**Background**

Builders of vacuum process chambers control gas flow by the chamber's pressure. The gas mixture changes from step to step, so the reading must follow pressure alone. Some vapours condense on anything cooler than 90 °C, and plasma particles reach the port. We need a capacitance diaphragm vacuum gauge that is carried by the chamber's port and plugs into its controller.

**Goals**

- Output of 0 to 10 V for 0 to 10 Torr absolute, in any gas.
- Measuring cell at 90 °C or more, with a steady reading within two hours of switching on.
- No damage at 2.6 bar absolute.
- Helium leak rate below 1 × 10⁻⁹ mbar·l/s.
- Zero adjustable from outside, in place.
- A failed heating element replaceable without cutting a vacuum joint.
- Works cost below €400 at 3,000 a year.

**Constraints**

- Port: 1/2 inch face-seal fitting, male 7/8-14 UNF, with a flat metal gasket 19.8 mm outside and 11.2 mm inside. The gauge brings the nut (27 mm spanner) and a sealing bead on a 14.5 mm circle, 14.2 mm inside the nut's mouth. The nut must draw back to bare the bead. The customer heats port and fitting to 100 °C.
- Cable: male 15-pin D-subminiature connector, 4-40 UNC posts 33.3 mm apart.
- Supply: 24 V DC ±10%, or ±15 V; at most 30 W.
- Surroundings: indoors, dry, 10 to 50 °C.
- Room: 90 mm diameter and 160 mm length, including the port's shipping protection.
- Mass: at most 800 g, since the port carries it.
- Loads: 100 N sideways at the connector end; 50 N when the cable is plugged in.
- No elastomer in contact with process gas.
- The thread and bead are protected in transit.

## Design

## What the port and the gas demand

The gauge stands on one tube, which must seal, carry side loads and lead vapour to a hot cell without a cold spot. The cases that size it are:

- 10 Torr (1.33 kPa) must move the diaphragm measurably; 2.6 bar must not break it.
- 100 N at the connector end bends the tube.
- The oven must hold its heat in a 10 °C room on 21.6 V.

I set the oven to 100 °C, which leaves 10 K above the condensation limit.

## A diaphragm that moves 0.01 mm

The cell is three alumina discs 38 mm across: a process plate, a diaphragm 0.15 mm thick and a reference plate. Printed sealing glass joins them and sets a 0.03 mm gap. The free diameter is 30 mm. With a plate stiffness D of 109 N·mm, travel at 10 Torr is p·a⁴/(64·D) = 0.00133 × 15⁴/(64 × 109) = 0.0096 mm, a third of the gap.

A 20 mm diaphragm would need to be 0.15 × (20/30)^(4/3) = 0.09 mm thick for the same travel, which is harder to lap and handle.

The reference plate carries a 12 mm disc electrode and a ring of 27 mm. The disc's capacitance rises with pressure while the ring's hardly changes, so the electronics work from their ratio. Somewhere between 20 and 30 Torr the diaphragm lies down on the reference plate, which is then its overload stop. A getter in that plate keeps the sealed side evacuated. Its stainless 304 spring slackens at the 400 °C or more that fires the getter, and can leave the pellet loose; the spring must be changed to nickel alloy X-750 before release.

Gas enters through a 10.2 mm bore and meets an 18 mm baffle. No straight line leads from the bore to the 4 mm nipple behind it.

## Keeping 100 °C inside and the boards cool

The oven is an aluminium can 56 mm across. A split block grips the 15 mm inlet shank, and a sleeve and lid surround the cell. The halves stay 0.5 mm apart, so the screws clamp the shank.

Three glass-epoxy pillars, 10 mm long, tie the base plate to the oven. Together they conduct 3 × 0.3 W/(m·K) × 54.5 mm²/10 mm = 0.005 W/K; stainless pillars would conduct 0.26 W/K. The M3 screws through them add about 0.03 W/K, which I accept.

Silicone foam surrounds the oven: 10 mm at each end and 5 mm round the side. I estimate a total loss of 0.11 W/K, or 10 W in a 10 °C room. The 37.5 Ω heater gives 21.6²/37.5 = 12.4 W on the lowest supply, less about 1 W lost in its switching, and 30²/37.5 = 24 W on ±15 V. A 150 °C thermal fuse backs up the thermostat.

## One tube carries the side load

The tube is 12.7 × 10.2 mm, with a section modulus of 117 mm³. Its weakest section lies 108.5 mm from the push: 100 × 108.5/117 = 92 MPa, against about 145 MPa yield for annealed 316L at 100 °C.

Between cover and tube the load passes through a 1.21 mm base plate. A PEEK post on the oven lid slides in the inner can's end and gives the upper structure a second support.

## Choices weighed

| Choice | Taken | Alternative | Why it loses |
|---|---|---|---|
| Diaphragm | alumina | nickel alloy | Expands 0.05% more than alumina plates over 80 K; a flat disc of these proportions buckles near 0.01%, so it must be pre-stretched |
| Electronics | two round boards behind the oven | a board beside it | In a 90 mm cover the 70 mm can leaves 17 mm, and only with the port off centre |
| Oven round inlet | split block | one bored piece | Cannot pass the 28 mm chamber or 27 mm nut, so a heater change would cut a weld |
| Oven metal | aluminium, 0.16 kg | copper, 0.52 kg | Takes the gauge from about 0.64 to 1 kg |
| Cover | extruded cup, then turned | turned from bar | Starts from 1.2 kg of metal to leave 0.11 kg; cost decides |

## A nut that uncovers its own seal

The nut is captive behind the gland's 20.1 mm collar. It slides back 18.6 mm until it meets the base plate's screw heads, and the bead then stands 4.4 mm clear of its mouth. A plain 20.4 mm bore behind the thread centres the gasket within 0.3 mm. Two cross holes admit helium for leak testing.

## Materials and processes at 3,000 a year

| Pieces | Material | Process and what it asks |
|---|---|---|
| Cover | aluminium 6061-T6 | backward extrusion, turning, paint; openings cut afterwards |
| Base plate | stainless 304 | laser, bending; reliefs at tabs, holes drilled after bending |
| Gland, inlet body, chamber lid | 316L | turning; matching weld walls |
| Nut | 316L; silvering of the thread, against galling, isn't in the model yet | turning, milled hexagon |
| Baffle | 316L | laser |
| Nipple; lead pins | Kovar, which expands much like alumina | turning; cut wire |
| Cell plates, getter lid | alumina | pressing, firing, lapping |
| Diaphragm | alumina | tape casting, firing, lapping |
| Oven block, clamp | aluminium 6061-T6 | milling; rounded bay corners |
| Oven sleeve, lid | aluminium 6061-T6 | turning, drilling |
| Pillars; steady post | G10; PEEK | turning |
| Inner can | aluminium 5052-H32 | spinning; rounded corner |
| Shield | nickel silver | laser, bending |
| Getter spring | stainless 304 | coiling |
| Labels | polyester film | die cutting |
| Insulation | silicone foam | die cutting; sawn tube for the side |
| Dust plug | LDPE | injection moulding; draft, even walls |
| Boards | FR4 | etched and assembled |

Bought parts include the heater, thermistor, thermal fuse, getter pellet, connector, trimmers, grommets, rivet bushes, spacers and screws.

## Welds first, foam later

1. Braze nipple and pins, fuse the cell, fire the getter and seal its lid under vacuum. Weld the chamber lid to the nipple.
2. Slide the base plate onto the inlet body, put the nut on the gland, and weld the gland on. Neither plate nor nut can be added later.
3. Tack the baffle, weld the chamber shut, clean, bake and leak-test.
4. Add pillars, bottom foam and the clamped block; then sleeve, lid and remaining foam.
5. Fit can and steady post, then the boards. The can's screw slots let it shift along the axis, so the board-mounted connector meets the cover without strain.
6. Calibrate; fit cover, labels and dust plug.

## Check against the brief

| Target | Verdict |
|---|---|
| 0 to 10 V for 0 to 10 Torr, any gas | Travel suits it; output to be tested |
| Cell at 90 °C or more | Set to 100 °C; evenness to be tested |
| Steady in two hours | About 200 J/K to heat, so roughly an hour to temperature on 21.6 V; settling to be tested |
| 2.6 bar absolute | To be tested; I estimate up to 300 MPa at the diaphragm's rim at 2.6 bar, half its strength. Each cell is proved at 3.5 bar |
| Leak rate | To be tested |
| Zero from outside | Met: two trimmers under 2.4 mm holes |
| Heater replaceable | Met: the block unscrews, but the boards come off and the cell's leads are unsoldered |
| Port, nut travel, connector | Met: bead 14.2 mm deep, 4.4 mm clear when drawn back; posts 33.3 mm apart |
| 30 W | Not shown yet: the heater takes 24 W on ±15 V, which leaves 6 W for the boards; their draw must be added up |
| 24 V −10% in a 10 °C room | To be tested: 11.4 W of heat against an estimated loss of 10 W is a thin margin |
| 50 °C room | To be tested on the boards |
| 90 × 160 mm | Met: 79.5 mm over screw heads, 144 mm with plug |
| 800 g | Met: about 640 g from volumes and densities |
| 100 N sideways | Tube met at 92 MPa. Open beyond it: the base plate alone would see 2 × 100 × 89.5/(3 × 37.8) = 158 N at one tab, or 790 MPa, and yield. The post's share, and the spacers and boards that lead the load to it, must be worked out before release, then tested |
| 50 N on the connector | Met: the posts pass it to the cover, 17 N to each of three tabs; beside the pillars the base plate sees 17 N × 25 mm/5 mm³ = 85 MPa, against about 200 MPa yield |
| No wetted elastomer | Met: steel, Kovar, braze, alumina and glass |
| Transit protection | Met: threaded plug, which is no seal |
| €400 | Not costed; the extruded cover and bent sheet base serve it |

These weak spots remain:

- The gap round the base plate and the zero holes limit the enclosure to IP20.
- The foam insulates only moderately, which leaves the heater its thin margin; if that fails in the test, the side foam must be thicker, and the can and cover wider to hold it.
- The tube ahead of the oven relies on the customer's heated port. Its coolest point in a 10 °C room has yet to be calculated; below 90 °C, the tube needs insulation that comes off to let the nut draw back.
- The bare Kovar nipple resists corrosion less well than 316L. This stays open until the buyer names the gases; corrosive ones call for plating.
- A fouled cell is replaced, since its thin diaphragm forbids flushing.

design.py (build123d, millimetres) builds the pieces and their assembly, and ends with product, the parts list, where each made piece names the folder of its shop programs. Its other words: bodies: what moves as one, the first standing still; joins: how the copies of a body hold; joints: a tree, each at 0 in the pose drawn; after: joints that move first; holds_by: the pair that keeps a setting, or hand, or load; stops: copies that meet at the end of a range; order: each copy with the way it comes from, and how far; show: about six seconds of the product at work; stands: false if it is held, hung or bolted down; mounted: what a wall, door or bench holds; comes_out: pulls right out; part_of: the larger machine; yearly: how many are made in a year; spec: the ratings, loads, sizes and flows of such a product; harnesses: wires and cables with their ends, holds and runs, cut to length; fills: oil, gas, sand, potting or vacuum in a vessel, not drawn. Part 1 of 2:

FILE: design.py
"""Heated capacitance diaphragm gauge, 10 Torr, with a 1/2 inch female face seal.

Pieces are drawn with z along the gauge's axis. Heights that end in _Z count from the cover's open rim toward the connector.
"""
from math import cos, radians, sin, sqrt, tan

from build123d import *


# Cover
COVER_D, COVER_L, COVER_WALL, COVER_EDGE, RIM_EDGE = 79, 91, 1.5, 1, 0.6
WINDOW_W, WINDOW_H, WINDOW_R = 28.2, 11, 2.5
ZERO_HOLES, ZERO_D = [(0, -20.3), (0, -26.3)], 2.4  # fine, coarse
RIM_SCREW_Z, COVER_CSK = 5.2, 5.3
LABEL_L, LABEL_W, LABEL_R, LABEL_Z, LABEL_T = 24, 13, 1, 9, 0.1
WARNING_SIDE, WARNING_R, WARNING_AT = 12.5, 0.8, -23.2

# Screws
M25, M3, M3_CORE, M3_CLEAR = 2.5, 3, 2.5, 3.4
CSK_HEAD, CSK_RIM = 5.5, 0.15

# Base plate
SHEET, PLATE_D, PLATE_HOLE, PLATE_SCREW_R = 1.21, 71, 16, 12.5
PLATE_CSK = 5.1  # leaves a land in the sheet, so the heads stand a little proud
# The tabs are set by hand in a ring gauge after bending, so that their paddles' edges bear on cover and can
OUTER_TAB_W, OUTER_TAB_R, OUTER_TABS = 6, 37.8, (0, 120, 240)
INNER_TAB_W, INNER_TAB_R, INNER_TABS = 5, 33.75, (60, 180, 300)
SLIT, SLIT_ROOT = 0.6, 30.8
CAN_SCREW_Z, PADDLE_W, PADDLE_BELOW, PADDLE_ABOVE = 7.3, 7.5, 2.7, 3.4  # a tab widens round its screw
BUSH_D, BUSH_L, BUSH_HOLE, BUSH_FLARE = 5.5, 2.8, 4.2, 4.8
TABS = [(OUTER_TABS, OUTER_TAB_R, OUTER_TAB_W, RIM_SCREW_Z), (INNER_TABS, INNER_TAB_R, INNER_TAB_W, CAN_SCREW_Z)]

# Face seal 1/2 female, thread 7/8-14 UNF
THREAD_D, THREAD_PITCH, THREAD_CORE, THREAD_L = 22.23, 1.814, 20.4, 11.5
NUT_AF, NUT_CORNERS, NUT_L, NUT_BACK_BORE, NUT_BACK_Z = 27, 30.8, 22.4, 15.5, -19
NUT_COLLAR_D, NUT_COLLAR_L, NUT_FACE_D, NUT_CHAMFER = 26.5, 2.5, 26.5, 30
MOUTH_D, LEAK_D = 23, 2.4
RUN_OUT = 1.5  # a ramp behind the thread leads collar and gasket into the plain core, which centres them
TUBE_D, BORE_D, FLARE_D, BEAD_D, BEAD_R, BEAD_H, BEAD_DEPTH = 12.7, 10.2, 12.4, 14.5, 0.8, 0.4, 14.2
HEAD_D, HEAD_L, COLLAR_D, COLLAR_END, BREAK = 18.8, 3, 20.1, 4.8, 0.3
GLAND_NECK_D, WELD_Z = 15.2, -3
MOUTH_Z = NUT_BACK_Z - NUT_L
BEAD_Z = MOUTH_Z + BEAD_DEPTH
GLAND_L, NUT_FLOOR = WELD_Z - BEAD_Z, BEAD_DEPTH + COLLAR_END
BEAD_HALF = sqrt(BEAD_R**2 - (BEAD_R - BEAD_H) ** 2)

# Dust plug
PLUG_FLANGE_D, PLUG_WALL, PLUG_RING_D, PLUG_HEAD_H = 28, 1.2, 25.8, 6.2
PLUG_THREAD_L, PLUG_L, PLUG_SKIRT_D, PLUG_LIP_D, PLUG_BORE, DRAFT = 8, 12.5, 20.2, 19.5, 17.8, 1
GRIPS, GRIP_D, SLOT_RIB_T, SLOT_RIB_H, SLOT_PITCH = 8, 2, 1, 3.5, 4.2

# Inlet, baffle chamber and nipple
SHANK_D, SHANK_Z = 15, 0.3
CHAMBER_D, CHAMBER_H, CHAMBER_FLOOR, ROOM_D, LEDGE_D, LEDGE_H = 28, 4.5, 1.5, 22, 26, 3
LID_T, LIP_L = 1.5, 1.5  # the lid's lip butts on the chamber's wall and is welded right through, which leaves no crevice
BAFFLE_D, BAFFLE_T, BAFFLE_EAR_W, BAFFLE_EARS_D, SLIP = 18, 0.61, 3, 25.8, 0.05
NIPPLE_D, NIPPLE_BORE, NIPPLE_FOOT_D, NIPPLE_H = 7, 4, 6, 4.5
NIPPLE_COLLAR_D, NIPPLE_COLLAR_T, PORT_D, PORT_L = 9, 1, 5.8, 2

# Alumina cell
# At 10 Torr the diaphragm bows 0.01 into the gap; beyond about 23 Torr it lies on glass dots on the reference plate's electrodes.
# At 2.6 bar its rim bears 300 MPa, half the strength of 99.6% alumina; each cell is proved at 3.5 bar.
CELL_D, CELL_T, RECESS, DIAPHRAGM_T = 38, 5, 0.5, 0.15
# Sealing glass is a printed coat, GAP thick, on both rims of the diaphragm and under the getter lid. The diaphragm bends over the
# reference side's ring; the process side's begins further out, where nothing peels it (14 MPa in the glass at 2.6 bar).
GAP, FREE_D = 0.03, 30
SEAL_BORE = FREE_D + 2
DISC_D, RING_D = 12, FREE_D - 3  # the measuring and the reference electrode: 42 and 40 pF at rest, with their fringes
LEADS, LEAD_D, LEAD_L, LEAD_HOLE, LEAD_CLEAR = [(DISC_D / 4, 0), (RING_D / 2, 0), (-16.5, 0)], 0.8, 14, 0.9, 3  # disc, ring, diaphragm
GETTER_AT, POCKET_D, POCKET_DEPTH, CHANNEL_D = (0, 10), 5.5, 3.5, 1
GETTER_D, GETTER_T, GETTER_LID_D, GETTER_LID_T = 5, 1.5, 9, 1
SPRING_D, SPRING_WIRE, SPRING_L, SPRING_FREE = 3.2, 0.25, POCKET_DEPTH + GAP - GETTER_T, 3

# Oven
# Block and clamp are the halves of one disc. They close round the finished sensor, and the block comes off again as a spare with its heater.
OVEN_D, BLOCK_T, SPLIT, CLAMP_Y, CLAMP_SEAT = 56, 12, 0.5, 17, 10
TAP_DEPTH, TAP_DRILL_DEPTH = 7, 8.5
BAY_X, BAY_Y, BAY_R, BAY_FLOOR = 11.5, 9, 3.5, 1.5  # bays for the leads and for the clamp screws' heads
HEATER_X, HEATER_D, HEATER_L, WELL_PLAY = 18.5, 6.35, 25.4, 0.05  # its well goes right through, so that it can be pressed out
THERMISTOR_Y, THERMISTOR_D, THERMISTOR_L, WELL_SPARE = 22.5, 2.6, 8, 1
HEATER_OUT, THERMISTOR_OUT = 2, 0.5  # their sealed ends stand out of the wells, which keeps cement and edges off their leads
FUSE_Y, FUSE = 16, (2.3, 5.8, 5.8)  # it lies flat against the bay's wall, which leaves its leads room to bend
SLEEVE_BORE, SLEEVE_L, OVEN_LID_T, WALL_R, TIE_ANGLES = 41, 24.5, 4.5, 24, (105, 285)
DUCT_ANGLE, DUCT_D, DUCT_MOUTH = 45, 4.5, 5.3  # the oven's leads rise through the sleeve's wall; it is countersunk where they bend in
PILLAR_D, PILLAR_L = 9, 10  # three of glass epoxy keep the oven's heat off the base plate
# The steady post slides in the can's end and takes side loads off the base plate. It finds its place in that hole before its screw is tightened.
STEADY_AT, STEADY_D, STEADY_PLAY, STEADY_L, STEADY_LEAD = (0, -15), 14, 0.1, 13.5, 0.5
STEADY_HOLE, STEADY_RECESS, STEADY_FLOOR, STEADY_WASHER = 4.5, 8.5, 7, (7, 3.2, 0.5)

# Insulation and inner can
FOAM, BOTTOM_FOAM_D, TOP_FOAM_D, FOAM_DUCT_D = 5, 59, 66, 6
SIDE_FOAM_BORE = 55  # a closed sleeve that grips the oven; stretched on, it leaves 1 of air to the can
CAN_BORE, CAN_CORNER, CAN_Z, STANDOFF_D = 68, 2.5, 2.7, 4.2
CAN_NOTCH_W, CAN_NOTCH_L, CAN_SLOT_W = 6.35, 7.5, 2.8  # the slots let the can move 1.5 each way, to bring the connector to the cover
GROMMET_HOLE, GROMMET_D, GROMMET_BORE, GROMMET_LIP = 6, 9, 3, 1.5  # one grips the oven harness; the cell's leads pass freely through three more

# Connector: D-subminiature, size A, 15 pins (IEC 60807-3), posts 4-40 UNC
DSUB_Y, DSUB_H, DSUB_FLANGE, DSUB_SIDE = -2, 7.1, (39.2, 12.5, 0.8), 10
SHELL_W, SHELL_H, SHELL_R, SHELL_L, SHELL_T = 26.1, 9.3, 3, 6, 0.45
PIN_PITCH, ROW_PITCH, PIN_D, PIN_L, TAIL_D, TAIL_L, PAD_HOLE = 2.77, 2.84, 1, 5.7, 0.7, 3, 1
POST_PITCH, POST_AF, POST_L, POST_THREAD, POST_LEAD, POST_STUD, POST_HOLE = 33.3, 4.75, 4.75, 2.84, 0.635, 6.35, 3.5
WASHER_D, WASHER_BORE, WASHER_T = 5.4, 3, 0.64
INSERT_L, LOCK_D, LOCK_PAD = 6, 3.1, 6.5  # board locks under the inserts take the loads off the pins, on pads wider than their feet
POSTS = [(side * POST_PITCH / 2, DSUB_Y) for side in (-1, 1)]
DSUB_PINS = [((k - (n - 1) / 2) * PIN_PITCH, DSUB_Y + side * ROW_PITCH / 2) for n, side in ((8, 1), (7, -1)) for k in range(n)]

# Boards
BOARD_D, BOARD_T, BOARD_HOLE, BOARD_POST_R, BOARD_POSTS = 72, 1.6, 3.2, 27.5, (90, 210, 330)
STANDOFF_L, SPACER_L, SPACER_AF, SPACER_STUD, NOTCH_W = 6, 11, 5.5, 6, 10
HEADER_Y, HEADER_N, HEADER_PITCH, HEADER_PIN, SOCKET_H = 19.5, 6, 2.54, 0.64, 8.5
SHIELD_L, SHIELD_W, SHIELD_H, SHIELD_T, SHIELD_AT, SHIELD_CORNER = 22, 20, 5, 0.3, (-11, 0), 1
SHIELD_GAP, SHIELD_NOTCH = 0.5, 4  # the shield stands on four feet, and clears the tracks between them
TRIMMER, TRIMMER_SCREW, TRIMMER_SCREW_D = (4.8, 3.5, 5.1), (-1.2, -0.65), 1.5
HEADER_PINS = [((k - (HEADER_N - 1) / 2) * HEADER_PITCH, 0) for k in range(HEADER_N)]
TRIMMERS = [(x - TRIMMER_SCREW[0], y - TRIMMER_SCREW[1]) for x, y in ZERO_HOLES]

# Wiring
OVEN_SOCKET, MAIN_NOTCH = (11.5, 16.5), (27.5, 21.5)  # pin 1 of the JST PH socket on the main board, and the notch that its mouth faces
HEATER_PITCH, THERMISTOR_PITCH, FUSE_PITCH = 2.5, 1, 3.5  # of their leads
HEATER_RUN, THERMISTOR_RUN, FUSE_RUN, DUCT_RUN, PLUG_RUN = 9, 11, 11.5, 41, 32.5  # free lengths of the oven harness
BRANCH_DEPTH, FUSE_BEND = 1, 3  # it branches just under the duct's mouth; the fuse's leads are formed over a pin
# The cell's leads rise through the signal board and loop over to their pads. The loops keep the can's movements off the cell.
LEAD_PASS, WIRE_HOLE, LOOP_W, LOOP_H, COAX_D = 2.5, 0.85, 5, 3.5, 1.13
DRIVE_RUN, COAX_RUN, TAIL_RUN = 24, 12.8, 10.5  # free lengths: disc's and ring's leads; the diaphragm's straight coax, and its two tails
PAD_ANGLES = (0, 0, -65, -115)  # disc, ring, diaphragm, its screen

# The stack
BLOCK_Z = SHEET + PILLAR_L
CHAMBER_Z = BLOCK_Z + BLOCK_T
LID_Z = CHAMBER_Z + CHAMBER_H + LIP_L
CELL_Z = LID_Z + LID_T + NIPPLE_H
DIAPHRAGM_Z = CELL_Z + CELL_T + GAP
REFERENCE_Z = DIAPHRAGM_Z + DIAPHRAGM_T + GAP
POCKET_Z = REFERENCE_Z + CELL_T - POCKET_DEPTH
OVEN_TOP_Z = CHAMBER_Z + SLEEVE_L + OVEN_LID_T
END_Z = COVER_L - COVER_WALL
MAIN_Z = END_Z - DSUB_H - BOARD_T
SIGNAL_Z = MAIN_Z - SPACER_L - BOARD_T
PARTITION_Z = SIGNAL_Z - STANDOFF_L

UP = (Align.CENTER, Align.CENTER, Align.MIN)
DOWN = (Align.CENTER, Align.CENTER, Align.MAX)
FLIP = Rot(180, 0, 0)


def polar(r, angle, centre=(0, 0)):
    return centre[0] + r * cos(radians(angle)), centre[1] + r * sin(radians(angle))


TIES, DUCT_AT = [polar(WALL_R, a) for a in TIE_ANGLES], polar(WALL_R, DUCT_ANGLE)
PLATE_SCREWS = [polar(PLATE_SCREW_R, a) for a in OUTER_TABS]
GROMMETS = [DUCT_AT, *LEADS]
CELL_PADS = [polar(LOOP_W, a, xy) for a, xy in zip(PAD_ANGLES, [*LEADS, LEADS[2]])]
LEAD_ZS = [REFERENCE_Z, REFERENCE_Z, REFERENCE_Z - GAP]


def radial(angle, r, z):
    """A place on a round wall, with its z pointing outward."""
    return Rot(0, 0, angle) * Pos(r, 0, z) * Rot(0, 90, 0)


def turned(*points):
    """The solid of a closed (r, z) outline."""
    with BuildPart() as body:
        with BuildSketch(Plane.XZ):
            Polygon(*points, align=None)
        revolve(axis=Axis.Z)
    return body.part


def d_outline(w, h, r):
    """The D of the connector, w x h overall, its long side toward +y."""
    top = w / 2 - r + r / tan(radians(45 - DSUB_SIDE / 2))
    foot = top - h * tan(radians(DSUB_SIDE))
    with BuildSketch() as outline:
        Polygon((-foot, -h / 2), (foot, -h / 2), (top, h / 2), (-top, h / 2), align=None)
        fillet(outline.vertices(), r)
    return outline.sketch


def make_ring(outside, bore, height):
    with BuildPart() as ring:
        Cylinder(outside / 2, height, align=UP)
        if bore:
            Hole(bore / 2)
    return ring.part


def make_cover():
    with BuildPart() as cover:
        Cylinder(COVER_D / 2, COVER_L, align=UP)
        fillet(cover.edges().sort_by(Axis.Z)[-1], COVER_EDGE)
        Cylinder(COVER_D / 2 - COVER_WALL, END_Z, align=UP, mode=Mode.SUBTRACT)
        fillet(cover.edges().group_by(Axis.Z)[0], RIM_EDGE)
        with BuildSketch(Plane.XY.offset(END_Z)):
            with Locations((0, DSUB_Y)):
                add(d_outline(WINDOW_W, WINDOW_H, WINDOW_R))
            with Locations(POSTS):
                Circle(POST_HOLE / 2)
            with Locations(ZERO_HOLES):
                Circle(ZERO_D / 2)
        extrude(amount=COVER_WALL, mode=Mode.SUBTRACT)
        with Locations([radial(a, COVER_D / 2, RIM_SCREW_Z) for a in OUTER_TABS]):
            CounterSinkHole(M3_CLEAR / 2, COVER_CSK / 2, 2 * COVER_WALL, 90)
    return cover.part


def flange(reach, width, height, t):
    """A flange bent up at a radius of one thickness; its outer face lies at x = reach."""
    with BuildPart() as bent:
        with BuildSketch(Plane.XZ):
            with Locations((reach - 2 * t, 2 * t)):
                Circle(2 * t)
                Circle(t, mode=Mode.SUBTRACT)
                Rectangle(2 * t, 2 * t, align=(Align.MIN, Align.MAX), mode=Mode.INTERSECT)
            with Locations((reach, 2 * t)):
                Rectangle(t, height - 2 * t, align=(Align.MAX, Align.MIN))
        extrude(amount=width / 2, both=True)
    return bent.part


def base_outline(outer_end, inner_end):
    """The base plate in the flat, with its tabs running out to these radii."""
    with BuildSketch() as outline:
        Circle(PLATE_D / 2)
        with PolarLocations(SLIT_ROOT, 3, INNER_TABS[0]):
            Rectangle(PLATE_D / 2 - SLIT_ROOT, INNER_TAB_W + 2 * SLIT, align=(Align.MIN, Align.CENTER), mode=Mode.SUBTRACT)
            Rectangle(inner_end - SLIT_ROOT, INNER_TAB_W, align=(Align.MIN, Align.CENTER))
        with PolarLocations(SLIT_ROOT, 3, OUTER_TABS[0]):
            Rectangle(outer_end - SLIT_ROOT, OUTER_TAB_W, align=(Align.MIN, Align.CENTER))
        Circle(PLATE_HOLE / 2, mode=Mode.SUBTRACT)
    return outline.sketch


def make_base_plate():
    with BuildPart() as plate:
        extrude(base_outline(OUTER_TAB_R - 2 * SHEET, INNER_TAB_R - 2 * SHEET), SHEET)
        for angles, reach, width, z in TABS:
            with PolarLocations(0, 3, angles[0]):
                add(flange(reach, width, z, SHEET))
                with Locations((reach, 0, z - PADDLE_BELOW)):
                    Box(SHEET, PADDLE_W, PADDLE_BELOW + PADDLE_ABOVE, align=(Align.MAX, Align.CENTER, Align.MIN))
            with Locations([radial(a, reach, z) for a in angles]):
                CounterSinkHole(BUSH_HOLE / 2, BUSH_FLARE / 2, 2 * SHEET, 90)
        with Locations([Pos(xy) * FLIP for xy in PLATE_SCREWS]):
            CounterSinkHole(M3_CLEAR / 2, PLATE_CSK / 2, SHEET, 90)
    return plate.part


def make_gland():
    neck_end, taper = NUT_BACK_Z - BEAD_Z, (GLAND_NECK_D - TUBE_D) / 2
    with BuildPart() as gland:
        with BuildSketch(Plane.XZ):
            with BuildLine():
                Polyline((BEAD_D / 2 + BEAD_HALF, BEAD_H), (HEAD_D / 2 - BREAK, BEAD_H), (HEAD_D / 2, BEAD_H + BREAK), (HEAD_D / 2, HEAD_L),
                         (COLLAR_D / 2, HEAD_L), (COLLAR_D / 2, COLLAR_END), (GLAND_NECK_D / 2, COLLAR_END), (GLAND_NECK_D / 2, neck_end - taper),
                         (TUBE_D / 2, neck_end), (TUBE_D / 2, GLAND_L), (BORE_D / 2, GLAND_L), (BORE_D / 2, BEAD_H + (FLARE_D - BORE_D) / 2),
                         (FLARE_D / 2, BEAD_H), (BEAD_D / 2 - BEAD_HALF, BEAD_H))
                ThreePointArc((BEAD_D / 2 - BEAD_HALF, BEAD_H), (BEAD_D / 2, 0), (BEAD_D / 2 + BEAD_HALF, BEAD_H))
            make_face()
        revolve(axis=Axis.Z)
    return gland.part


NUT_BEVEL = (NUT_CORNERS - NUT_FACE_D) / 2 * tan(radians(NUT_CHAMFER))


def make_nut():
    hex_end = NUT_L - NUT_COLLAR_L
    with BuildPart() as nut:
        add(turned((MOUTH_D / 2, 0), (NUT_FACE_D / 2, 0), (NUT_CORNERS / 2, NUT_BEVEL), (NUT_CORNERS / 2, hex_end - NUT_BEVEL),
                   (NUT_COLLAR_D / 2, hex_end), (NUT_COLLAR_D / 2, NUT_L - BREAK), (NUT_COLLAR_D / 2 - BREAK, NUT_L),
                   (NUT_BACK_BORE / 2, NUT_L), (NUT_BACK_BORE / 2, NUT_FLOOR), (THREAD_CORE / 2, NUT_FLOOR), (THREAD_CORE / 2, THREAD_L + RUN_OUT),
                   (THREAD_D / 2, THREAD_L), (THREAD_D / 2, (MOUTH_D - THREAD_D) / 2)))
        with BuildSketch():
            RegularPolygon(NUT_AF / 2, 6, major_radius=False, rotation=30)
        extrude(amount=NUT_L, mode=Mode.INTERSECT)
        with Locations(radial(0, NUT_AF / 2, BEAD_DEPTH)):
            Hole(LEAK_D / 2)
    return nut.part


def make_dust_plug():
    ring_h, slope = PLUG_HEAD_H - PLUG_WALL, tan(radians(DRAFT))
    ring, room = PLUG_RING_D / 2, PLUG_RING_D / 2 - PLUG_WALL
    with BuildPart() as plug:
        add(turned((0, 0), (PLUG_BORE / 2, 0), (PLUG_BORE / 2 + PLUG_L * slope, PLUG_L), (PLUG_LIP_D / 2, PLUG_L),
                   (PLUG_SKIRT_D / 2, PLUG_THREAD_L), (THREAD_D / 2, PLUG_THREAD_L - 1), (THREAD_D / 2, 0), (PLUG_FLANGE_D / 2, 0),
                   (PLUG_FLANGE_D / 2, -PLUG_WALL), (ring, -PLUG_WALL), (ring - ring_h * slope, -PLUG_HEAD_H),
                   (room + ring_h * slope, -PLUG_HEAD_H), (room, -PLUG_WALL), (0, -PLUG_WALL)))
        circles = plug.edges().filter_by(GeomType.CIRCLE)
        fillet([edge for edge in circles if round(edge.radius, 2) in (PLUG_BORE / 2, round(room, 2))], PLUG_WALL / 3)
        with BuildSketch(Plane.XY.offset(-PLUG_WALL)):
            with PolarLocations(ring, GRIPS):
                Circle(GRIP_D / 2)
        extrude(amount=BREAK - ring_h, taper=DRAFT)
        with BuildSketch(Plane.XY.offset(-PLUG_WALL)):
            with GridLocations(0, SLOT_PITCH, 1, 2):
                Rectangle(2 * room, SLOT_RIB_T)
        extrude(amount=-SLOT_RIB_H, taper=DRAFT)
    return plug.part


def make_inlet_body():
    shank, step, floor = SHANK_D / 2, SHANK_Z - WELD_Z, CHAMBER_Z - WELD_Z
    return turned((BORE_D / 2, 0), (TUBE_D / 2, 0), (TUBE_D / 2, step), (shank - BREAK, step), (shank, step + BREAK), (shank, floor),
                  (CHAMBER_D / 2, floor), (CHAMBER_D / 2, floor + CHAMBER_H), (LEDGE_D / 2, floor + CHAMBER_H), (LEDGE_D / 2, floor + LEDGE_H),
                  (ROOM_D / 2, floor + LEDGE_H), (ROOM_D / 2, floor + CHAMBER_FLOOR), (BORE_D / 2, floor + CHAMBER_FLOOR))


def make_baffle():
    with BuildPart() as baffle:
        with BuildSketch():
            Circle(BAFFLE_D / 2)
            with PolarLocations(0, 3):
                Rectangle(LEDGE_D, BAFFLE_EAR_W, align=(Align.MIN, Align.CENTER))
            Circle(BAFFLE_EARS_D / 2, mode=Mode.INTERSECT)
        extrude(amount=BAFFLE_T)
    return baffle.part


def make_chamber_lid():
    with BuildPart() as lid:
        Cylinder(CHAMBER_D / 2, LID_T, align=UP)
        Cylinder(CHAMBER_D / 2, LIP_L, align=DOWN)
        Cylinder(LEDGE_D / 2, LIP_L, align=DOWN, mode=Mode.SUBTRACT)
        Hole(NIPPLE_FOOT_D / 2)
    return lid.part


def make_nipple():
    with BuildPart() as nipple:
        Cylinder((NIPPLE_FOOT_D - SLIP) / 2, LID_T, align=DOWN)
        Cylinder(NIPPLE_D / 2, NIPPLE_H, align=UP)
        with Locations((0, 0, NIPPLE_H)):
            Cylinder(NIPPLE_COLLAR_D / 2, NIPPLE_COLLAR_T, align=DOWN)
            Cylinder(PORT_D / 2 - 2 * SLIP, PORT_L, align=UP)
        Hole(NIPPLE_BORE / 2)
    return nipple.part


def make_process_plate(stock=0):
    with BuildPart() as plate:
        with Locations((0, 0, -stock)):
            Cylinder(CELL_D / 2, CELL_T + 2 * stock, align=UP)
        with Locations((0, 0, CELL_T - RECESS)):
            Cylinder(SEAL_BORE / 2, CELL_T, align=UP, mode=Mode.SUBTRACT)
        Hole(PORT_D / 2)
    return plate.part


def make_reference_plate(stock=0):
    with BuildPart() as plate:
        with Locations((0, 0, -stock)):
            Cylinder(CELL_D / 2, CELL_T + 2 * stock, align=UP)
        with Locations(LEADS):
            Hole(LEAD_HOLE / 2)
        with Locations((*GETTER_AT, CELL_T)):
            CounterBoreHole(CHANNEL_D / 2, POCKET_D / 2, POCKET_DEPTH)
    return plate.part


def make_diaphragm():
    return make_ring(CELL_D, 0, DIAPHRAGM_T)


def make_lead_pin():
    return make_ring(LEAD_D, 0, LEAD_L)


def make_getter_spring():
    return make_ring(SPRING_D, SPRING_D - 2 * SPRING_WIRE, SPRING_L)


def make_getter_lid():
    return make_ring(GETTER_LID_D, 0, GETTER_LID_T)


def half_outline():
    with BuildSketch() as outline:
        Circle(OVEN_D / 2)
        Circle(SHANK_D / 2, mode=Mode.SUBTRACT)
        split(bisect_by=Plane.YZ.offset(SPLIT / 2))
    return outline.sketch


def oven_half(bay_x, sides, tapped):
    """Half a disc toward +x, with a bay on each of these sides and M3 holes right through."""
    with BuildPart() as half:
        extrude(half_outline(), BLOCK_T)
        with BuildSketch(Plane.XY.offset(BAY_FLOOR)):
            with Locations([(bay_x + OVEN_D / 2, side * (BAY_Y + OVEN_D / 2)) for side in sides]):
                RectangleRounded(OVEN_D, OVEN_D, BAY_R)
        extrude(amount=BLOCK_T, mode=Mode.SUBTRACT)
        with Locations(tapped):
            Hole(M3 / 2)
    return half.part


BLOCK_TAPS = [TIES[1], PLATE_SCREWS[0]]
CLAMP_TAPS = [(-x, -y) for x, y in (TIES[0], *PLATE_SCREWS[1:])]  # it is fitted half a turn round


def make_oven_block():
    with BuildPart() as block:
        add(oven_half(BAY_X, [1], BLOCK_TAPS))
        with Locations([Pos(SPLIT / 2, y) * radial(180, 0, BLOCK_T / 2) for y in (-CLAMP_Y, CLAMP_Y)]):
            Hole(M3 / 2, TAP_DEPTH)
            Hole(M3_CORE / 2, TAP_DRILL_DEPTH)
        with Locations(Pos(HEATER_X, 0) * radial(90, BAY_Y, BLOCK_T / 2)):
            Hole(HEATER_D / 2)
        with Locations(Pos(0, THERMISTOR_Y) * radial(0, BAY_X, BLOCK_T / 2)):
            Hole(THERMISTOR_D / 2, THERMISTOR_L + WELL_SPARE)
    return block.part


def make_oven_clamp():
    with BuildPart() as clamp:
        add(oven_half(CLAMP_SEAT, [1, -1], CLAMP_TAPS))
        with Locations([Pos(0, y) * radial(0, CLAMP_SEAT, BLOCK_T / 2) for y in (-CLAMP_Y, CLAMP_Y)]):
            Hole(M3_CLEAR / 2)
    return clamp.part


def make_oven_sleeve():
    with BuildPart() as sleeve:
        add(make_ring(OVEN_D, SLEEVE_BORE, SLEEVE_L))
        with Locations(TIES):
            Hole(M3_CLEAR / 2)
        with Locations(Pos(DUCT_AT) * FLIP):
            CounterSinkHole(DUCT_D / 2, DUCT_MOUTH / 2, counter_sink_angle=90)
    return sleeve.part


def make_oven_lid():
    with BuildPart() as lid:
        Cylinder(OVEN_D / 2, OVEN_LID_T, align=DOWN)
        with Locations(TIES):
            CounterSinkHole(M3_CLEAR / 2, CSK_HEAD / 2 + CSK_RIM, counter_sink_angle=90)
        with Locations(STEADY_AT):
            Hole(M3 / 2)
        with Locations(LEADS):
            Hole(LEAD_CLEAR / 2)
        with Locations(DUCT_AT):
            Hole(DUCT_D / 2)
    return lid.part


def make_oven_pillar():
    return make_ring(PILLAR_D, M3_CLEAR, PILLAR_L)


def make_steady_post():
    with BuildPart() as post:
        Cylinder((STEADY_D - STEADY_PLAY) / 2, STEADY_L, align=UP)
        chamfer(post.edges().sort_by(Axis.Z)[0], STEADY_LEAD)
        with Locations((0, 0, STEADY_L)):
            CounterBoreHole(STEADY_HOLE / 2, STEADY_RECESS / 2, STEADY_L - STEADY_FLOOR)
    return post.part


BOTTOM_FOAM_BORE = 2 * PLATE_SCREW_R + PILLAR_D


def make_bottom_insulation():
    return make_ring(BOTTOM_FOAM_D, BOTTOM_FOAM_BORE, FOAM)


def make_side_insulation():
    return make_ring(SIDE_FOAM_BORE + 2 * FOAM, SIDE_FOAM_BORE, OVEN_TOP_Z - BLOCK_Z)


TOP_FOAM_HOLES = [*((FOAM, xy) for xy in LEADS), (STEADY_D, STEADY_AT), (FOAM_DUCT_D, DUCT_AT)]


def make_top_insulation():
    with BuildPart() as foam:
        Cylinder(TOP_FOAM_D / 2, FOAM, align=UP)
        for d, xy in TOP_FOAM_HOLES:
            with Locations(xy):
                Hole(d / 2)
    return foam.part


def make_inner_can():
    depth, outside = PARTITION_Z - CAN_Z, CAN_BORE / 2 + SHEET
    with BuildPart() as can:
        Cylinder(outside, depth + SHEET, align=UP)
        fillet(can.edges().sort_by(Axis.Z)[-1], CAN_CORNER + SHEET)
        offset(amount=-SHEET, openings=can.faces().sort_by(Axis.Z)[0])
        for angles, width in ((OUTER_TABS, CAN_NOTCH_W), (INNER_TABS, CAN_SLOT_W)):
            with PolarLocations(outside, 3, angles[0]):
                Box(4 * SHEET, width, CAN_NOTCH_L, align=UP, mode=Mode.SUBTRACT)
        with BuildSketch(Plane.XY.offset(depth)):
            with PolarLocations(BOARD_POST_R, 3, BOARD_POSTS[0]):
                Circle(STANDOFF_D / 2)
            with Locations(GROMMETS):
                Circle(GROMMET_HOLE / 2)
            with Locations(STEADY_AT):
                Circle(STEADY_D / 2)
        extrude(amount=SHEET, mode=Mode.SUBTRACT)
    return can.part


def board_outline(notch):
    """The notch is open to the rim, so that the oven harness is laid in from the side, with its plug on."""
    with BuildSketch() as outline:
        Circle(BOARD_D / 2)
        SlotCenterPoint(Vector(notch).normalized() * (BOARD_D + NOTCH_W) / 2, notch, NOTCH_W, mode=Mode.SUBTRACT)
    return outline.sketch


def make_board(notch, *holes):
    with BuildPart() as board:
        extrude(board_outline(notch), BOARD_T)
        with PolarLocations(BOARD_POST_R, 3, BOARD_POSTS[0]):
            Hole(BOARD_HOLE / 2)
        for d, places in ((PAD_HOLE, [(x, HEADER_Y) for x, _ in HEADER_PINS]), *holes):
            with Locations(places):
                Hole(d / 2)
    return board.part


def make_signal_board():
    return make_board(DUCT_AT, (LEAD_PASS, LEADS), (WIRE_HOLE, CELL_PADS))


def make_main_board():
    return make_board(MAIN_NOTCH, (PAD_HOLE, DSUB_PINS), (BOARD_HOLE, POSTS))


def shield_outline(end_leg, side_leg):
    """The shield in the flat, with its end and side walls running this far past the start of their bends."""
    with BuildSketch() as outline:
        Rectangle(SHIELD_L - 4 * SHIELD_T + 2 * end_leg, SHIELD_W - 2 * SHIELD_CORNER)
        Rectangle(SHIELD_L - 2 * SHIELD_CORNER, SHIELD_W - 4 * SHIELD_T + 2 * side_leg)
    return outline.sketch


def make_shield():
    with BuildPart() as shield:
        extrude(shield_outline(0, 0), SHIELD_T)
        with PolarLocations(0, 2):
            add(flange(SHIELD_L / 2, SHIELD_W - 2 * SHIELD_CORNER, SHIELD_H, SHIELD_T))
        with PolarLocations(0, 2, 90):
            add(flange(SHIELD_W / 2, SHIELD_L - 2 * SHIELD_CORNER, SHIELD_H - SHIELD_GAP, SHIELD_T))
        with Locations((0, 0, SHIELD_H)):
            Box(SHIELD_L, SHIELD_NOTCH, SHIELD_GAP, align=DOWN, mode=Mode.SUBTRACT)
    return shield.part


def make_rating_label():
    with BuildPart() as label:
        with BuildSketch(Plane.YZ):
            RectangleRounded(LABEL_W, LABEL_L, LABEL_R)
        extrude(amount=COVER_D)
        Cylinder(COVER_D / 2 + LABEL_T, LABEL_L, rotation=(0, 0, 180), mode=Mode.INTERSECT)
        Cylinder(COVER_D / 2, LABEL_L, rotation=(0, 0, 180), mode=Mode.SUBTRACT)
    return label.part


def make_warning_label():
    with BuildPart() as label:
        with BuildSketch() as outline:
            RegularPolygon(WARNING_SIDE / sqrt(3), 3, rotation=180)
            fillet(outline.vertices(), WARNING_R)
        extrude(amount=LABEL_T)
    return label.part


# Bought pieces
def cross_recess(across, depth):
    with BuildPart() as recess:
        with BuildSketch():
            Rectangle(across, across / 4)
            Rectangle(across / 4, across)
        extrude(amount=-depth)
        Cone(across / 6, across / 2, depth, align=DOWN, mode=Mode.INTERSECT)
    return recess.part


def make_countersunk_screw(length):
    """ISO 7046 M3; the top of its head is at z = 0."""
    with BuildPart() as screw:
        add(turned((0, 0), (CSK_HEAD / 2, 0), (CSK_HEAD / 2, -CSK_RIM), (M3 / 2, -CSK_RIM - (CSK_HEAD - M3) / 2), (M3 / 2, -length), (0, -length)))
        add(cross_recess(3.2, 1.7), mode=Mode.SUBTRACT)
    return screw.part


def make_pan_screw(d, length, head, height):
    with BuildPart() as screw:
        Cylinder(head / 2, height, align=UP)
        fillet(screw.edges().sort_by(Axis.Z)[-1], height / 2)
        Cylinder(d / 2, length, align=DOWN)
        with Locations((0, 0, height)):
            add(cross_recess(d, height * 2 / 3), mode=Mode.SUBTRACT)
    return screw.part


def make_cap_screw(length):
    """ISO 4762 M3."""
    with BuildPart() as screw:
        Cylinder(5.5 / 2, M3, align=UP)
        Cylinder(M3 / 2, length, align=DOWN)
        with BuildSketch(Plane.XY.offset(M3)):
            RegularPolygon(2.5 / 2, 6, major_radius=False)
        extrude(amount=-1.6, mode=Mode.SUBTRACT)
    return screw.part


def make_rivet_bush(d):
    """As set; its flared end is at z = 0."""
    return turned((d / 2, 0), (BUSH_FLARE / 2, 0), (BUSH_HOLE / 2, (BUSH_HOLE - BUSH_FLARE) / 2), (BUSH_HOLE / 2, -SHEET),
                  (BUSH_D / 2, -SHEET), (BUSH_D / 2, -SHEET - BUSH_L), (d / 2, -SHEET - BUSH_L))


def make_hex_post(af, length, d, stud, depth):
    with BuildPart() as post:
        with BuildSketch():
            RegularPolygon(af / 2, 6, major_radius=False)
        extrude(amount=length)
        Cylinder(d / 2, stud, align=DOWN)
        with Locations((0, 0, length)):
            Hole(d / 2, depth)
    return post.part


def make_connector_shell():
    """The front of its flange is at z = 0."""
    length, width, t = DSUB_FLANGE
    with BuildPart() as shell:
        with BuildSketch():
            RectangleRounded(length, width, 1)
        extrude(amount=-t)
        extrude(d_outline(SHELL_W, SHELL_H, SHELL_R), SHELL_L)
        with GridLocations(POST_PITCH, 0, 2, 1):
            Cylinder(WASHER_D / 2, DSUB_H, align=DOWN)
            Cylinder(LOCK_D / 2, DSUB_H + TAIL_L, align=DOWN)
            Hole(POST_THREAD / 2, INSERT_L)
        with Locations((0, 0, SHELL_L * 2 / 3)), GridLocations(3.5, SHELL_H + 0.6, 5, 2):
            Sphere(0.5, mode=Mode.SUBTRACT)  # earthing dimples
        extrude(d_outline(SHELL_W - 2 * SHELL_T, SHELL_H - 2 * SHELL_T, SHELL_R - SHELL_T), SHELL_L, both=True, mode=Mode.SUBTRACT)
    return shell.part


def make_connector_insert():
    with BuildPart() as insert:
        extrude(d_outline(SHELL_W - 2 * SHELL_T, SHELL_H - 2 * SHELL_T, SHELL_R - SHELL_T), -DSUB_H)
        with Locations([(x, y - DSUB_Y) for x, y in DSUB_PINS]):
            Hole(TAIL_D / 2)
    return insert.part


def make_connector_pin():
    with BuildPart() as pin:
        Cylinder(PIN_D / 2, PIN_L, align=UP)
        fillet(pin.edges().sort_by(Axis.Z)[-1], 0.4)
        Cylinder(TAIL_D / 2, DSUB_H + TAIL_L, align=DOWN)
    return pin.part


def make_socket_strip():
    with BuildPart() as socket:
        Box(HEADER_N * HEADER_PITCH, HEADER_PITCH, SOCKET_H, align=UP)
        with Locations(HEADER_PINS):
            Cylinder(HEADER_PIN / 2, TAIL_L, align=DOWN)
        with Locations([(x, 0, SOCKET_H) for x, _ in HEADER_PINS]):
            Box(HEADER_PIN, HEADER_PIN, SOCKET_H - 2, align=DOWN, mode=Mode.SUBTRACT)
    return socket.part


def make_pin_header():
    with BuildPart() as header:
        Box(HEADER_N * HEADER_PITCH, HEADER_PITCH, SPACER_L - SOCKET_H, align=DOWN)
        with Locations(HEADER_PINS):
            Box(HEADER_PIN, HEADER_PIN, SOCKET_H, align=DOWN)
            Cylinder(HEADER_PIN / 2, TAIL_L, align=UP)
    return header.part


def make_trimmer():
    with BuildPart() as trimmer:
        Box(*TRIMMER, align=UP)
        with Locations((*TRIMMER_SCREW, TRIMMER[2])):
            Hole(TRIMMER_SCREW_D / 2, 3)
    return trimmer.part


def make_trimmer_screw():
    with BuildPart() as screw:
        Cylinder(TRIMMER_SCREW_D / 2, 3, align=DOWN)
        Box(TRIMMER_SCREW_D, 0.5, 0.5, align=DOWN, mode=Mode.SUBTRACT)
    return screw.part


def make_grommet():
    with BuildPart() as grommet:
        with Locations((0, 0, -GROMMET_LIP)):
            Cylinder(GROMMET_D / 2, SHEET + 2 * GROMMET_LIP, align=UP)
        add(make_ring(GROMMET_D, GROMMET_HOLE, SHEET), mode=Mode.SUBTRACT)
        Hole(GROMMET_BORE / 2)
    return grommet.part


ROLL, NUT_TURN, PLUG_TURN = 20, -20, 40
POSE = Pos(0, COVER_L / 2, COVER_D / 2) * Rot(90, 0, 0) * Rot(0, 0, ROLL)
PROUD = {"cover": (CSK_HEAD - COVER_CSK) / 2 + CSK_RIM, "plate": (CSK_HEAD - PLATE_CSK) / 2 + CSK_RIM}


def at(x=0, y=0, z=0):
    return POSE * Pos(x, y, z)

HEATER_END = Pos(HEATER_X, 0) * radial(90, BAY_Y + HEATER_OUT, BLOCK_Z + BLOCK_T / 2)  # the ends that the leads leave
THERMISTOR_END = Pos(0, THERMISTOR_Y) * radial(0, BAY_X + THERMISTOR_OUT, BLOCK_Z + BLOCK_T / 2)
FUSE_END = Pos(0, FUSE_Y) * radial(0, BAY_X + FUSE[2], BLOCK_Z + BAY_FLOOR + FUSE[0] / 2)

if __name__ == "__main__":
    board_posts = [polar(BOARD_POST_R, a) for a in BOARD_POSTS]
    pin = make_connector_pin()
    assembly = Compound(children=[
        at() * make_cover(),  # Cover-1
        at() * make_base_plate(),  # Base plate-1
        *[POSE * radial(a, OUTER_TAB_R, RIM_SCREW_Z) * make_rivet_bush(M3) for a in OUTER_TABS],  # Cover bush
        *[POSE * radial(a, INNER_TAB_R, CAN_SCREW_Z) * make_rivet_bush(M25) for a in INNER_TABS],  # Can bush
        at(z=BEAD_Z) * make_gland(),  # Gland-1
        at(z=MOUTH_Z) * Rot(0, 0, NUT_TURN) * make_nut(),  # Nut-1
        at(z=MOUTH_Z) * Rot(0, 0, PLUG_TURN) * make_dust_plug(),  # Dust plug-1
        at(z=WELD_Z) * make_inlet_body(),  # Inlet body-1
        at(z=CHAMBER_Z + LEDGE_H) * make_baffle(),  # Baffle-1
        at(z=LID_Z) * make_chamber_lid(),  # Chamber lid-1
        at(z=LID_Z + LID_T) * make_nipple(),  # Nipple-1
        at(z=CELL_Z) * make_process_plate(),  # Process plate-1
        at(z=DIAPHRAGM_Z) * make_diaphragm(),  # Diaphragm-1
        at(z=REFERENCE_Z) * make_reference_plate(),  # Reference plate-1
        *[at(*xy, z) * make_lead_pin() for xy, z in zip(LEADS, LEAD_ZS)],  # Lead pin
        at(*GETTER_AT, POCKET_Z) * make_getter_spring(),  # Getter spring-1
        at(*GETTER_AT, POCKET_Z + SPRING_L) * make_ring(GETTER_D, 0, GETTER_T),  # Getter-1
        at(*GETTER_AT, REFERENCE_Z + CELL_T + GAP) * make_getter_lid(),  # Getter lid-1
        at(z=BLOCK_Z) * make_oven_block(),  # Oven block-1
        at(z=BLOCK_Z) * Rot(0, 0, 180) * make_oven_clamp(),  # Oven clamp-1
        *[at(*xy, SHEET) * make_oven_pillar() for xy in PLATE_SCREWS],  # Oven pillar
        at(z=CHAMBER_Z) * make_oven_sleeve(),  # Oven sleeve-1
        at(z=OVEN_TOP_Z) * make_oven_lid(),  # Oven lid-1
        at(*STEADY_AT, OVEN_TOP_Z) * make_steady_post(),  # Steady post-1
        at(*STEADY_AT, OVEN_TOP_Z + STEADY_FLOOR) * make_ring(*STEADY_WASHER),  # Steady washer-1
        at(*STEADY_AT, OVEN_TOP_Z + STEADY_FLOOR + STEADY_WASHER[2]) * make_cap_screw(12),  # Steady screw-1
        POSE * HEATER_END * Cylinder((HEATER_D - WELL_PLAY) / 2, HEATER_L, align=DOWN),  # Heater-1
        POSE * THERMISTOR_END * Cylinder((THERMISTOR_D - WELL_PLAY) / 2, THERMISTOR_L, align=DOWN),  # Thermistor-1
        POSE * FUSE_END * Box(*FUSE, align=DOWN),  # Thermal fuse-1
        *[at(z=SHEET + k * FOAM) * make_bottom_insulation() for k in range(2)],  # Bottom insulation
        at(z=BLOCK_Z) * make_side_insulation(),  # Side insulation-1
        *[at(z=OVEN_TOP_Z + k * FOAM) * make_top_insulation() for k in range(2)],  # Top insulation
        at(z=CAN_Z) * make_inner_can(),  # Inner can-1
        *[at(*xy, PARTITION_Z) * make_grommet() for xy in GROMMETS],  # Grommet
        at(z=SIGNAL_Z) * make_signal_board(),  # Signal board-1
        at(*SHIELD_AT, SIGNAL_Z + BOARD_T + SHIELD_H) * FLIP * make_shield(),  # Shield-1
        at(0, HEADER_Y, SIGNAL_Z + BOARD_T) * make_socket_strip(),  # Socket strip-1
        at(0, HEADER_Y, MAIN_Z) * make_pin_header(),  # Pin header-1
        at(z=MAIN_Z) * make_main_board(),  # Main board-1
        *[at(*xy, MAIN_Z + BOARD_T) * make_trimmer() for xy in TRIMMERS],  # Zero trimmer
        *[at(*xy, MAIN_Z + BOARD_T + TRIMMER[2]) * make_trimmer_screw() for xy in ZERO_HOLES],  # Trimmer screw
        at(0, DSUB_Y, END_Z) * make_connector_shell(),  # Connector shell-1
        at(0, DSUB_Y, END_Z) * make_connector_insert(),  # Connector insert-1
        *[at(*xy, END_Z) * pin for xy in DSUB_PINS],  # Connector pin
        *[at(*xy, COVER_L) * make_ring(WASHER_D, WASHER_BORE, WASHER_T) for xy in POSTS],  # Post washer
        *[at(*xy, COVER_L + WASHER_T) * make_hex_post(POST_AF, POST_L, POST_THREAD, POST_STUD, POST_L - 1) for xy in POSTS],  # Jack post
        *[at(*xy, PARTITION_Z) * make_ring(STANDOFF_D, M3, STANDOFF_L) for xy in board_posts],  # Standoff
        *[at(*xy, SIGNAL_Z + BOARD_T) * make_hex_post(SPACER_AF, SPACER_L, M3, SPACER_STUD, SPACER_STUD + 1) for xy in board_posts],  # Spacer
        *[at(*xy, MAIN_Z + BOARD_T) * make_pan_screw(M3, 6, 5.6, 2.4) for xy in board_posts],  # Board screw
        *[at(*xy, OVEN_TOP_Z) * make_countersunk_screw(35) for xy in TIES],  # Oven screw
        *[at(y=y) * radial(180, CLAMP_SEAT, BLOCK_Z + BLOCK_T / 2) * make_cap_screw(16) for y in (-CLAMP_Y, CLAMP_Y)],  # Clamp screw
        *[at(*xy, -PROUD["plate"]) * FLIP * make_countersunk_screw(16) for xy in PLATE_SCREWS],  # Plate screw
        *[POSE * radial(a, CAN_BORE / 2 + SHEET, CAN_SCREW_Z) * make_pan_screw(M25, 5, 5, 2.1) for a in INNER_TABS],  # Can screw
        *[POSE * radial(a, COVER_D / 2 + PROUD["cover"], RIM_SCREW_Z) * make_countersunk_screw(6) for a in OUTER_TABS],  # Cover screw
        at(z=LABEL_Z + LABEL_L / 2) * make_rating_label(),  # Rating label-1
        at(WARNING_AT, 0, -LABEL_T) * make_warning_label(),  # Warning label-1
    ])


def point(x=0, y=0, z=0):
    return list(at(x, y, z).position)


def way(x=0, y=0, z=0):
    return list(at(x, y, z).position - POSE.position)


def copies(name, count):
    return [f"{name}-{k + 1}" for k in range(count)]


def made(name, material, finish, **more):
    return {name: {"folder": name.lower().replace(" ", "_"), "material": material, "finish": finish, **more}}


def thread(male, d, pitch, start, end, x=0):
    return {"male": male, "d": d, "pitch": pitch, "from": [x, 0, start], "to": [x, 0, end]}


def countersunk(length, material="stainless steel 304", finish="stainless steel"):
    return {"bought": f"ISO7046 M3x{length}", "material": material, "finish": finish, "threads": [thread(True, 3, 0.5, -1.4, -length)]}


def rivet_bush(d, pitch):
    return {"bought": f"miniature rivet bush M{d}, for sheet of 1.2", "material": "stainless steel 303", "finish": "stainless steel", "grams": 0.5, "set": True,
            "threads": [thread(False, d, pitch, 0, -SHEET - BUSH_L)]}


def put(*names, side=1, travel=20):
    return {"put": list(names), "from": way(z=side), "travel": travel}


def put_radially(name, angles, side=1):
    return [{"put": [copy], "from": way(*polar(side, a)), "travel": 15} for copy, a in zip(copies(name, len(angles)), angles)]


def own_leads(part, end, pitch):
    return {"on": part, "by": "lead", "at": point(*end.position), "out": way(*end.z_axis.direction), "row": way(*end.y_axis.direction), "pitch": pitch}


def rising(xy, z, **more):
    return {"at": point(*xy, z), "along": way(z=1), **more}


def pin_tip(k):
    return {"on": f"Lead pin-{k + 1}", "by": "solder", "at": point(*LEADS[k], LEAD_ZS[k] + LEAD_L), "out": way(z=1)}


def cell_pad(ref):
    return {"board": "Signal board-1", "ref": ref, "by": "solder", "out": way(z=1), "after": "Spacer-1"}


def loop_over(k, angle):
    """Up through the signal board, and over toward a pad."""
    top = SIGNAL_Z + BOARD_T + LOOP_H
    return [point(*polar(LOOP_W / 2 + u, angle, LEADS[k]), top - LOOP_W / 2 + v) for u, v in (polar(LOOP_W / 2, a) for a in range(180, 0, -45))]


def drive_lead(k, net, ref, colour):
    return {"name": f"{net.title()} lead", "after": "Oven screw-1", "ends": {"pin": pin_tip(k), "pad": cell_pad(ref)},
            "runs": [["pin", DRIVE_RUN, *loop_over(k, PAD_ANGLES[k]), "pad"]],
            "wires": [[net, "pin.1", "pad.1", f"AWG30 PTFE {colour}", SIGNAL_AMPS]]}


HEATER_AMPS, SIGNAL_AMPS = 0.8, 0.001
# The parts' own leads run unbroken to the plug, so no joint lies in the heat. Their sleeving is silicone-coated glass braid for 200 C.
OVEN_HARNESS = {
    "name": "Oven", "after": "@block",
    "ends": {"heater": own_leads("Heater-1", HEATER_END, HEATER_PITCH), "fuse": own_leads("Thermal fuse-1", FUSE_END, FUSE_PITCH),
             "thermistor": own_leads("Thermistor-1", THERMISTOR_END, THERMISTOR_PITCH),
             "plug": {"board": "Main board-1", "ref": "J3", "fitted_in_place": True, "after": "Board screw-1"}},
    "holds": {"bay": rising(DUCT_AT, CHAMBER_Z - BRANCH_DEPTH), "grommet": rising(DUCT_AT, PARTITION_Z + SHEET / 2, by="Grommet-1")},
    "runs": [["heater", HEATER_RUN, "bay"], ["thermistor", THERMISTOR_RUN, "bay"],
             ["fuse", FUSE_RUN, point(*(FUSE_END * Pos(-FUSE_BEND, 0, FUSE_BEND)).position), "bay"],
             {"via": ["bay", DUCT_RUN, "grommet", PLUG_RUN, point(*polar(NOTCH_W / 4, 180, MAIN_NOTCH), MAIN_Z), "plug"], "cover": "sleeve"}],
    "wires": [["HEAT", "plug.1", "heater.1", "AWG26 PTFE red", HEATER_AMPS], ["LINK", "plug.2", "heater.2", "AWG26 PTFE red", HEATER_AMPS],
              ["LINK", "plug.3", "fuse.1", "AWG26 PTFE yellow", HEATER_AMPS], ["RETURN", "plug.4", "fuse.2", "AWG26 PTFE yellow", HEATER_AMPS],
              ["GND", "plug.5", "thermistor.1", "AWG26 PTFE white", SIGNAL_AMPS], ["SENSE", "plug.6", "thermistor.2", "AWG26 PTFE white", SIGNAL_AMPS]],
}
# The screen ends short of the pin and is grounded at the board only; core and screen go on as two tails under the shield.
DIAPHRAGM_LEAD = {
    "name": "Diaphragm lead", "after": "Oven screw-1",
    "ends": {"pin": pin_tip(2), "strip": rising(LEADS[2], SIGNAL_Z, by="strip"), "pad": cell_pad("J6"), "screen": cell_pad("J4")},
    "runs": [["pin", COAX_RUN, "strip"], *(["strip", TAIL_RUN, *loop_over(2, a), end] for a, end in zip(PAD_ANGLES[2:], ("pad", "screen")))],
    "cables": [{"kind": "FEP coax", "d": COAX_D, "from": "pin", "to": "strip", "cores": [["DIAPHRAGM", "1", "1", "white", SIGNAL_AMPS]]}],
    "wires": [["DIAPHRAGM", "strip.1", "pad.1", "AWG32 PTFE white", SIGNAL_AMPS], ["GND", "strip.2", "screen.1", "AWG30 PTFE black", SIGNAL_AMPS]],
}

DSUB = "D-sub connector, male, 15 pins, straight solder tails, 4-40 inserts with board locks"
ZERO_TRIMMER = "cermet trimmer 3224W, 10 kohm, 11 turns, with slip clutch"
PLUG_OUT = 18 * 360
NUT_TRAVEL = -NUT_BACK_Z - PROUD["plate"]
OVEN_PARTS = ("Heater-1", "Thermistor-1", "Thermal fuse-1")

product = {
    "name": "Heated capacitance diaphragm gauge, 10 Torr",
    "yearly": 3000,
    "pieces": {
        **made("Cover", "aluminium 6061-T6", "#b9bcb6 paint"),  # extruded soft, then quenched and aged before turning
        **made("Base plate", "stainless steel 304", "stainless steel"),
        **made("Gland", "stainless steel 316L", "polished stainless steel"),
        **made("Nut", "stainless steel 316L", "stainless steel", threads=[thread(False, THREAD_D, THREAD_PITCH, 0, THREAD_L)]),
        **made("Dust plug", "LDPE", "#f2d500 plastic", threads=[thread(True, THREAD_D, THREAD_PITCH, 0, PLUG_THREAD_L - 1)]),
        **made("Inlet body", "stainless steel 316L", "polished stainless steel"),
        **made("Baffle", "stainless steel 316L", "polished stainless steel"),
        **made("Chamber lid", "stainless steel 316L", "polished stainless steel"),
        **made("Nipple", "nickel alloy Kovar", "steel"),
        # The cell's alumina is 99.6% pure
        **made("Process plate", "ceramic Al2O3", "white ceramic"),
        **made("Diaphragm", "ceramic Al2O3", "white ceramic"),
        **made("Reference plate", "ceramic Al2O3", "white ceramic"),
        **made("Lead pin", "nickel alloy Kovar", "steel"),
        **made("Getter spring", "stainless steel 304", "stainless steel"),
        **made("Getter lid", "ceramic Al2O3", "white ceramic"),
        **made("Oven block", "aluminium 6061-T6", "aluminium"),
        **made("Oven clamp", "aluminium 6061-T6", "aluminium"),
        **made("Oven pillar", "G10 laminate", "#b5c48e plastic"),
        **made("Oven sleeve", "aluminium 6061-T6", "aluminium"),
        **made("Oven lid", "aluminium 6061-T6", "aluminium"),
        **made("Steady post", "PEEK", "#b8a584 plastic"),
        # The insulation is silicone foam of 0.06 W/(m K), a fifth as heavy as the solid rubber
        **made("Bottom insulation", "silicone", "#a8482c rubber"),
        **made("Side insulation", "silicone", "#a8482c rubber"),
        **made("Top insulation", "silicone", "#a8482c rubber"),
        **made("Inner can", "aluminium 5052-H32", "aluminium"),
        **made("Signal board", "FR4", "green plastic"),
        **made("Main board", "FR4", "green plastic"),
        **made("Shield", "nickel silver", "nickel"),
        **made("Rating label", "polyester film", "white plastic"),
        **made("Warning label", "polyester film", "#e8c000 plastic"),
        "Getter": {"bought": "sintered zirconium-alloy getter pellet 5 x 1.5", "material": "zirconium alloy", "finish": "dark grey steel", "grams": 0.15},
        "Heater": {"bought": "cartridge heater 1/4 x 1 inch, 30 V 24 W, 37.5 ohm, PTFE leads AWG26", "material": "stainless steel 304", "finish": "stainless steel", "grams": 4},
        "Thermistor": {"bought": "NTC thermistor probe 100 kohm, 2.5 x 8, PTFE leads AWG26", "material": "stainless steel 304", "finish": "stainless steel", "grams": 0.3},
        "Thermal fuse": {"bought": "thermal fuse 150 C 2 A, holds 120 C, insulated case 5.8 x 5.8 x 2.3, radial PTFE leads AWG26", "material": "ceramic", "finish": "white ceramic", "grams": 0.6},
        "Grommet": {"bought": "silicone grommet 3 x 6 x 1.2", "material": "silicone", "finish": "black rubber", "grams": 0.2},
        "Socket strip": {"bought": "socket strip 1 x 6, pitch 2.54", "material": "PBT-GF30", "finish": "black plastic", "grams": 0.5},
        "Pin header": {"bought": "pin header 1 x 6, pitch 2.54", "material": "brass", "finish": "black plastic", "grams": 0.4},
        "Zero trimmer": {"bought": ZERO_TRIMMER, "material": "PPS-GF40", "finish": "black plastic", "grams": 0.2},
        "Trimmer screw": {"bought": ZERO_TRIMMER, "material": "brass", "finish": "brass", "grams": 0.04},
        "Connector shell": {"bought": DSUB, "material": "steel", "finish": "nickel", "grams": 5,
                            "threads": [thread(False, POST_THREAD, POST_LEAD, 0, -INSERT_L, x) for x, _ in POSTS]},
        "Connector insert": {"bought": DSUB, "material": "PBT-GF30", "finish": "black plastic", "grams": 2},
        "Connector pin": {"bought": DSUB, "material": "brass", "finish": "gold", "grams": 0.07},
        "Post washer": {"bought": "lock washer no. 4", "material": "steel", "finish": "nickel", "grams": 0.1},
        "Jack post": {"bought": "D-sub jack post 4-40 UNC x 6.35", "material": "brass", "finish": "nickel", "grams": 0.9,
                      "threads": [thread(True, POST_THREAD, POST_LEAD, 0, -POST_STUD), thread(False, POST_THREAD, POST_LEAD, POST_L, 1)]},
        "Standoff": {"bought": "STANDOFF M3x6"},
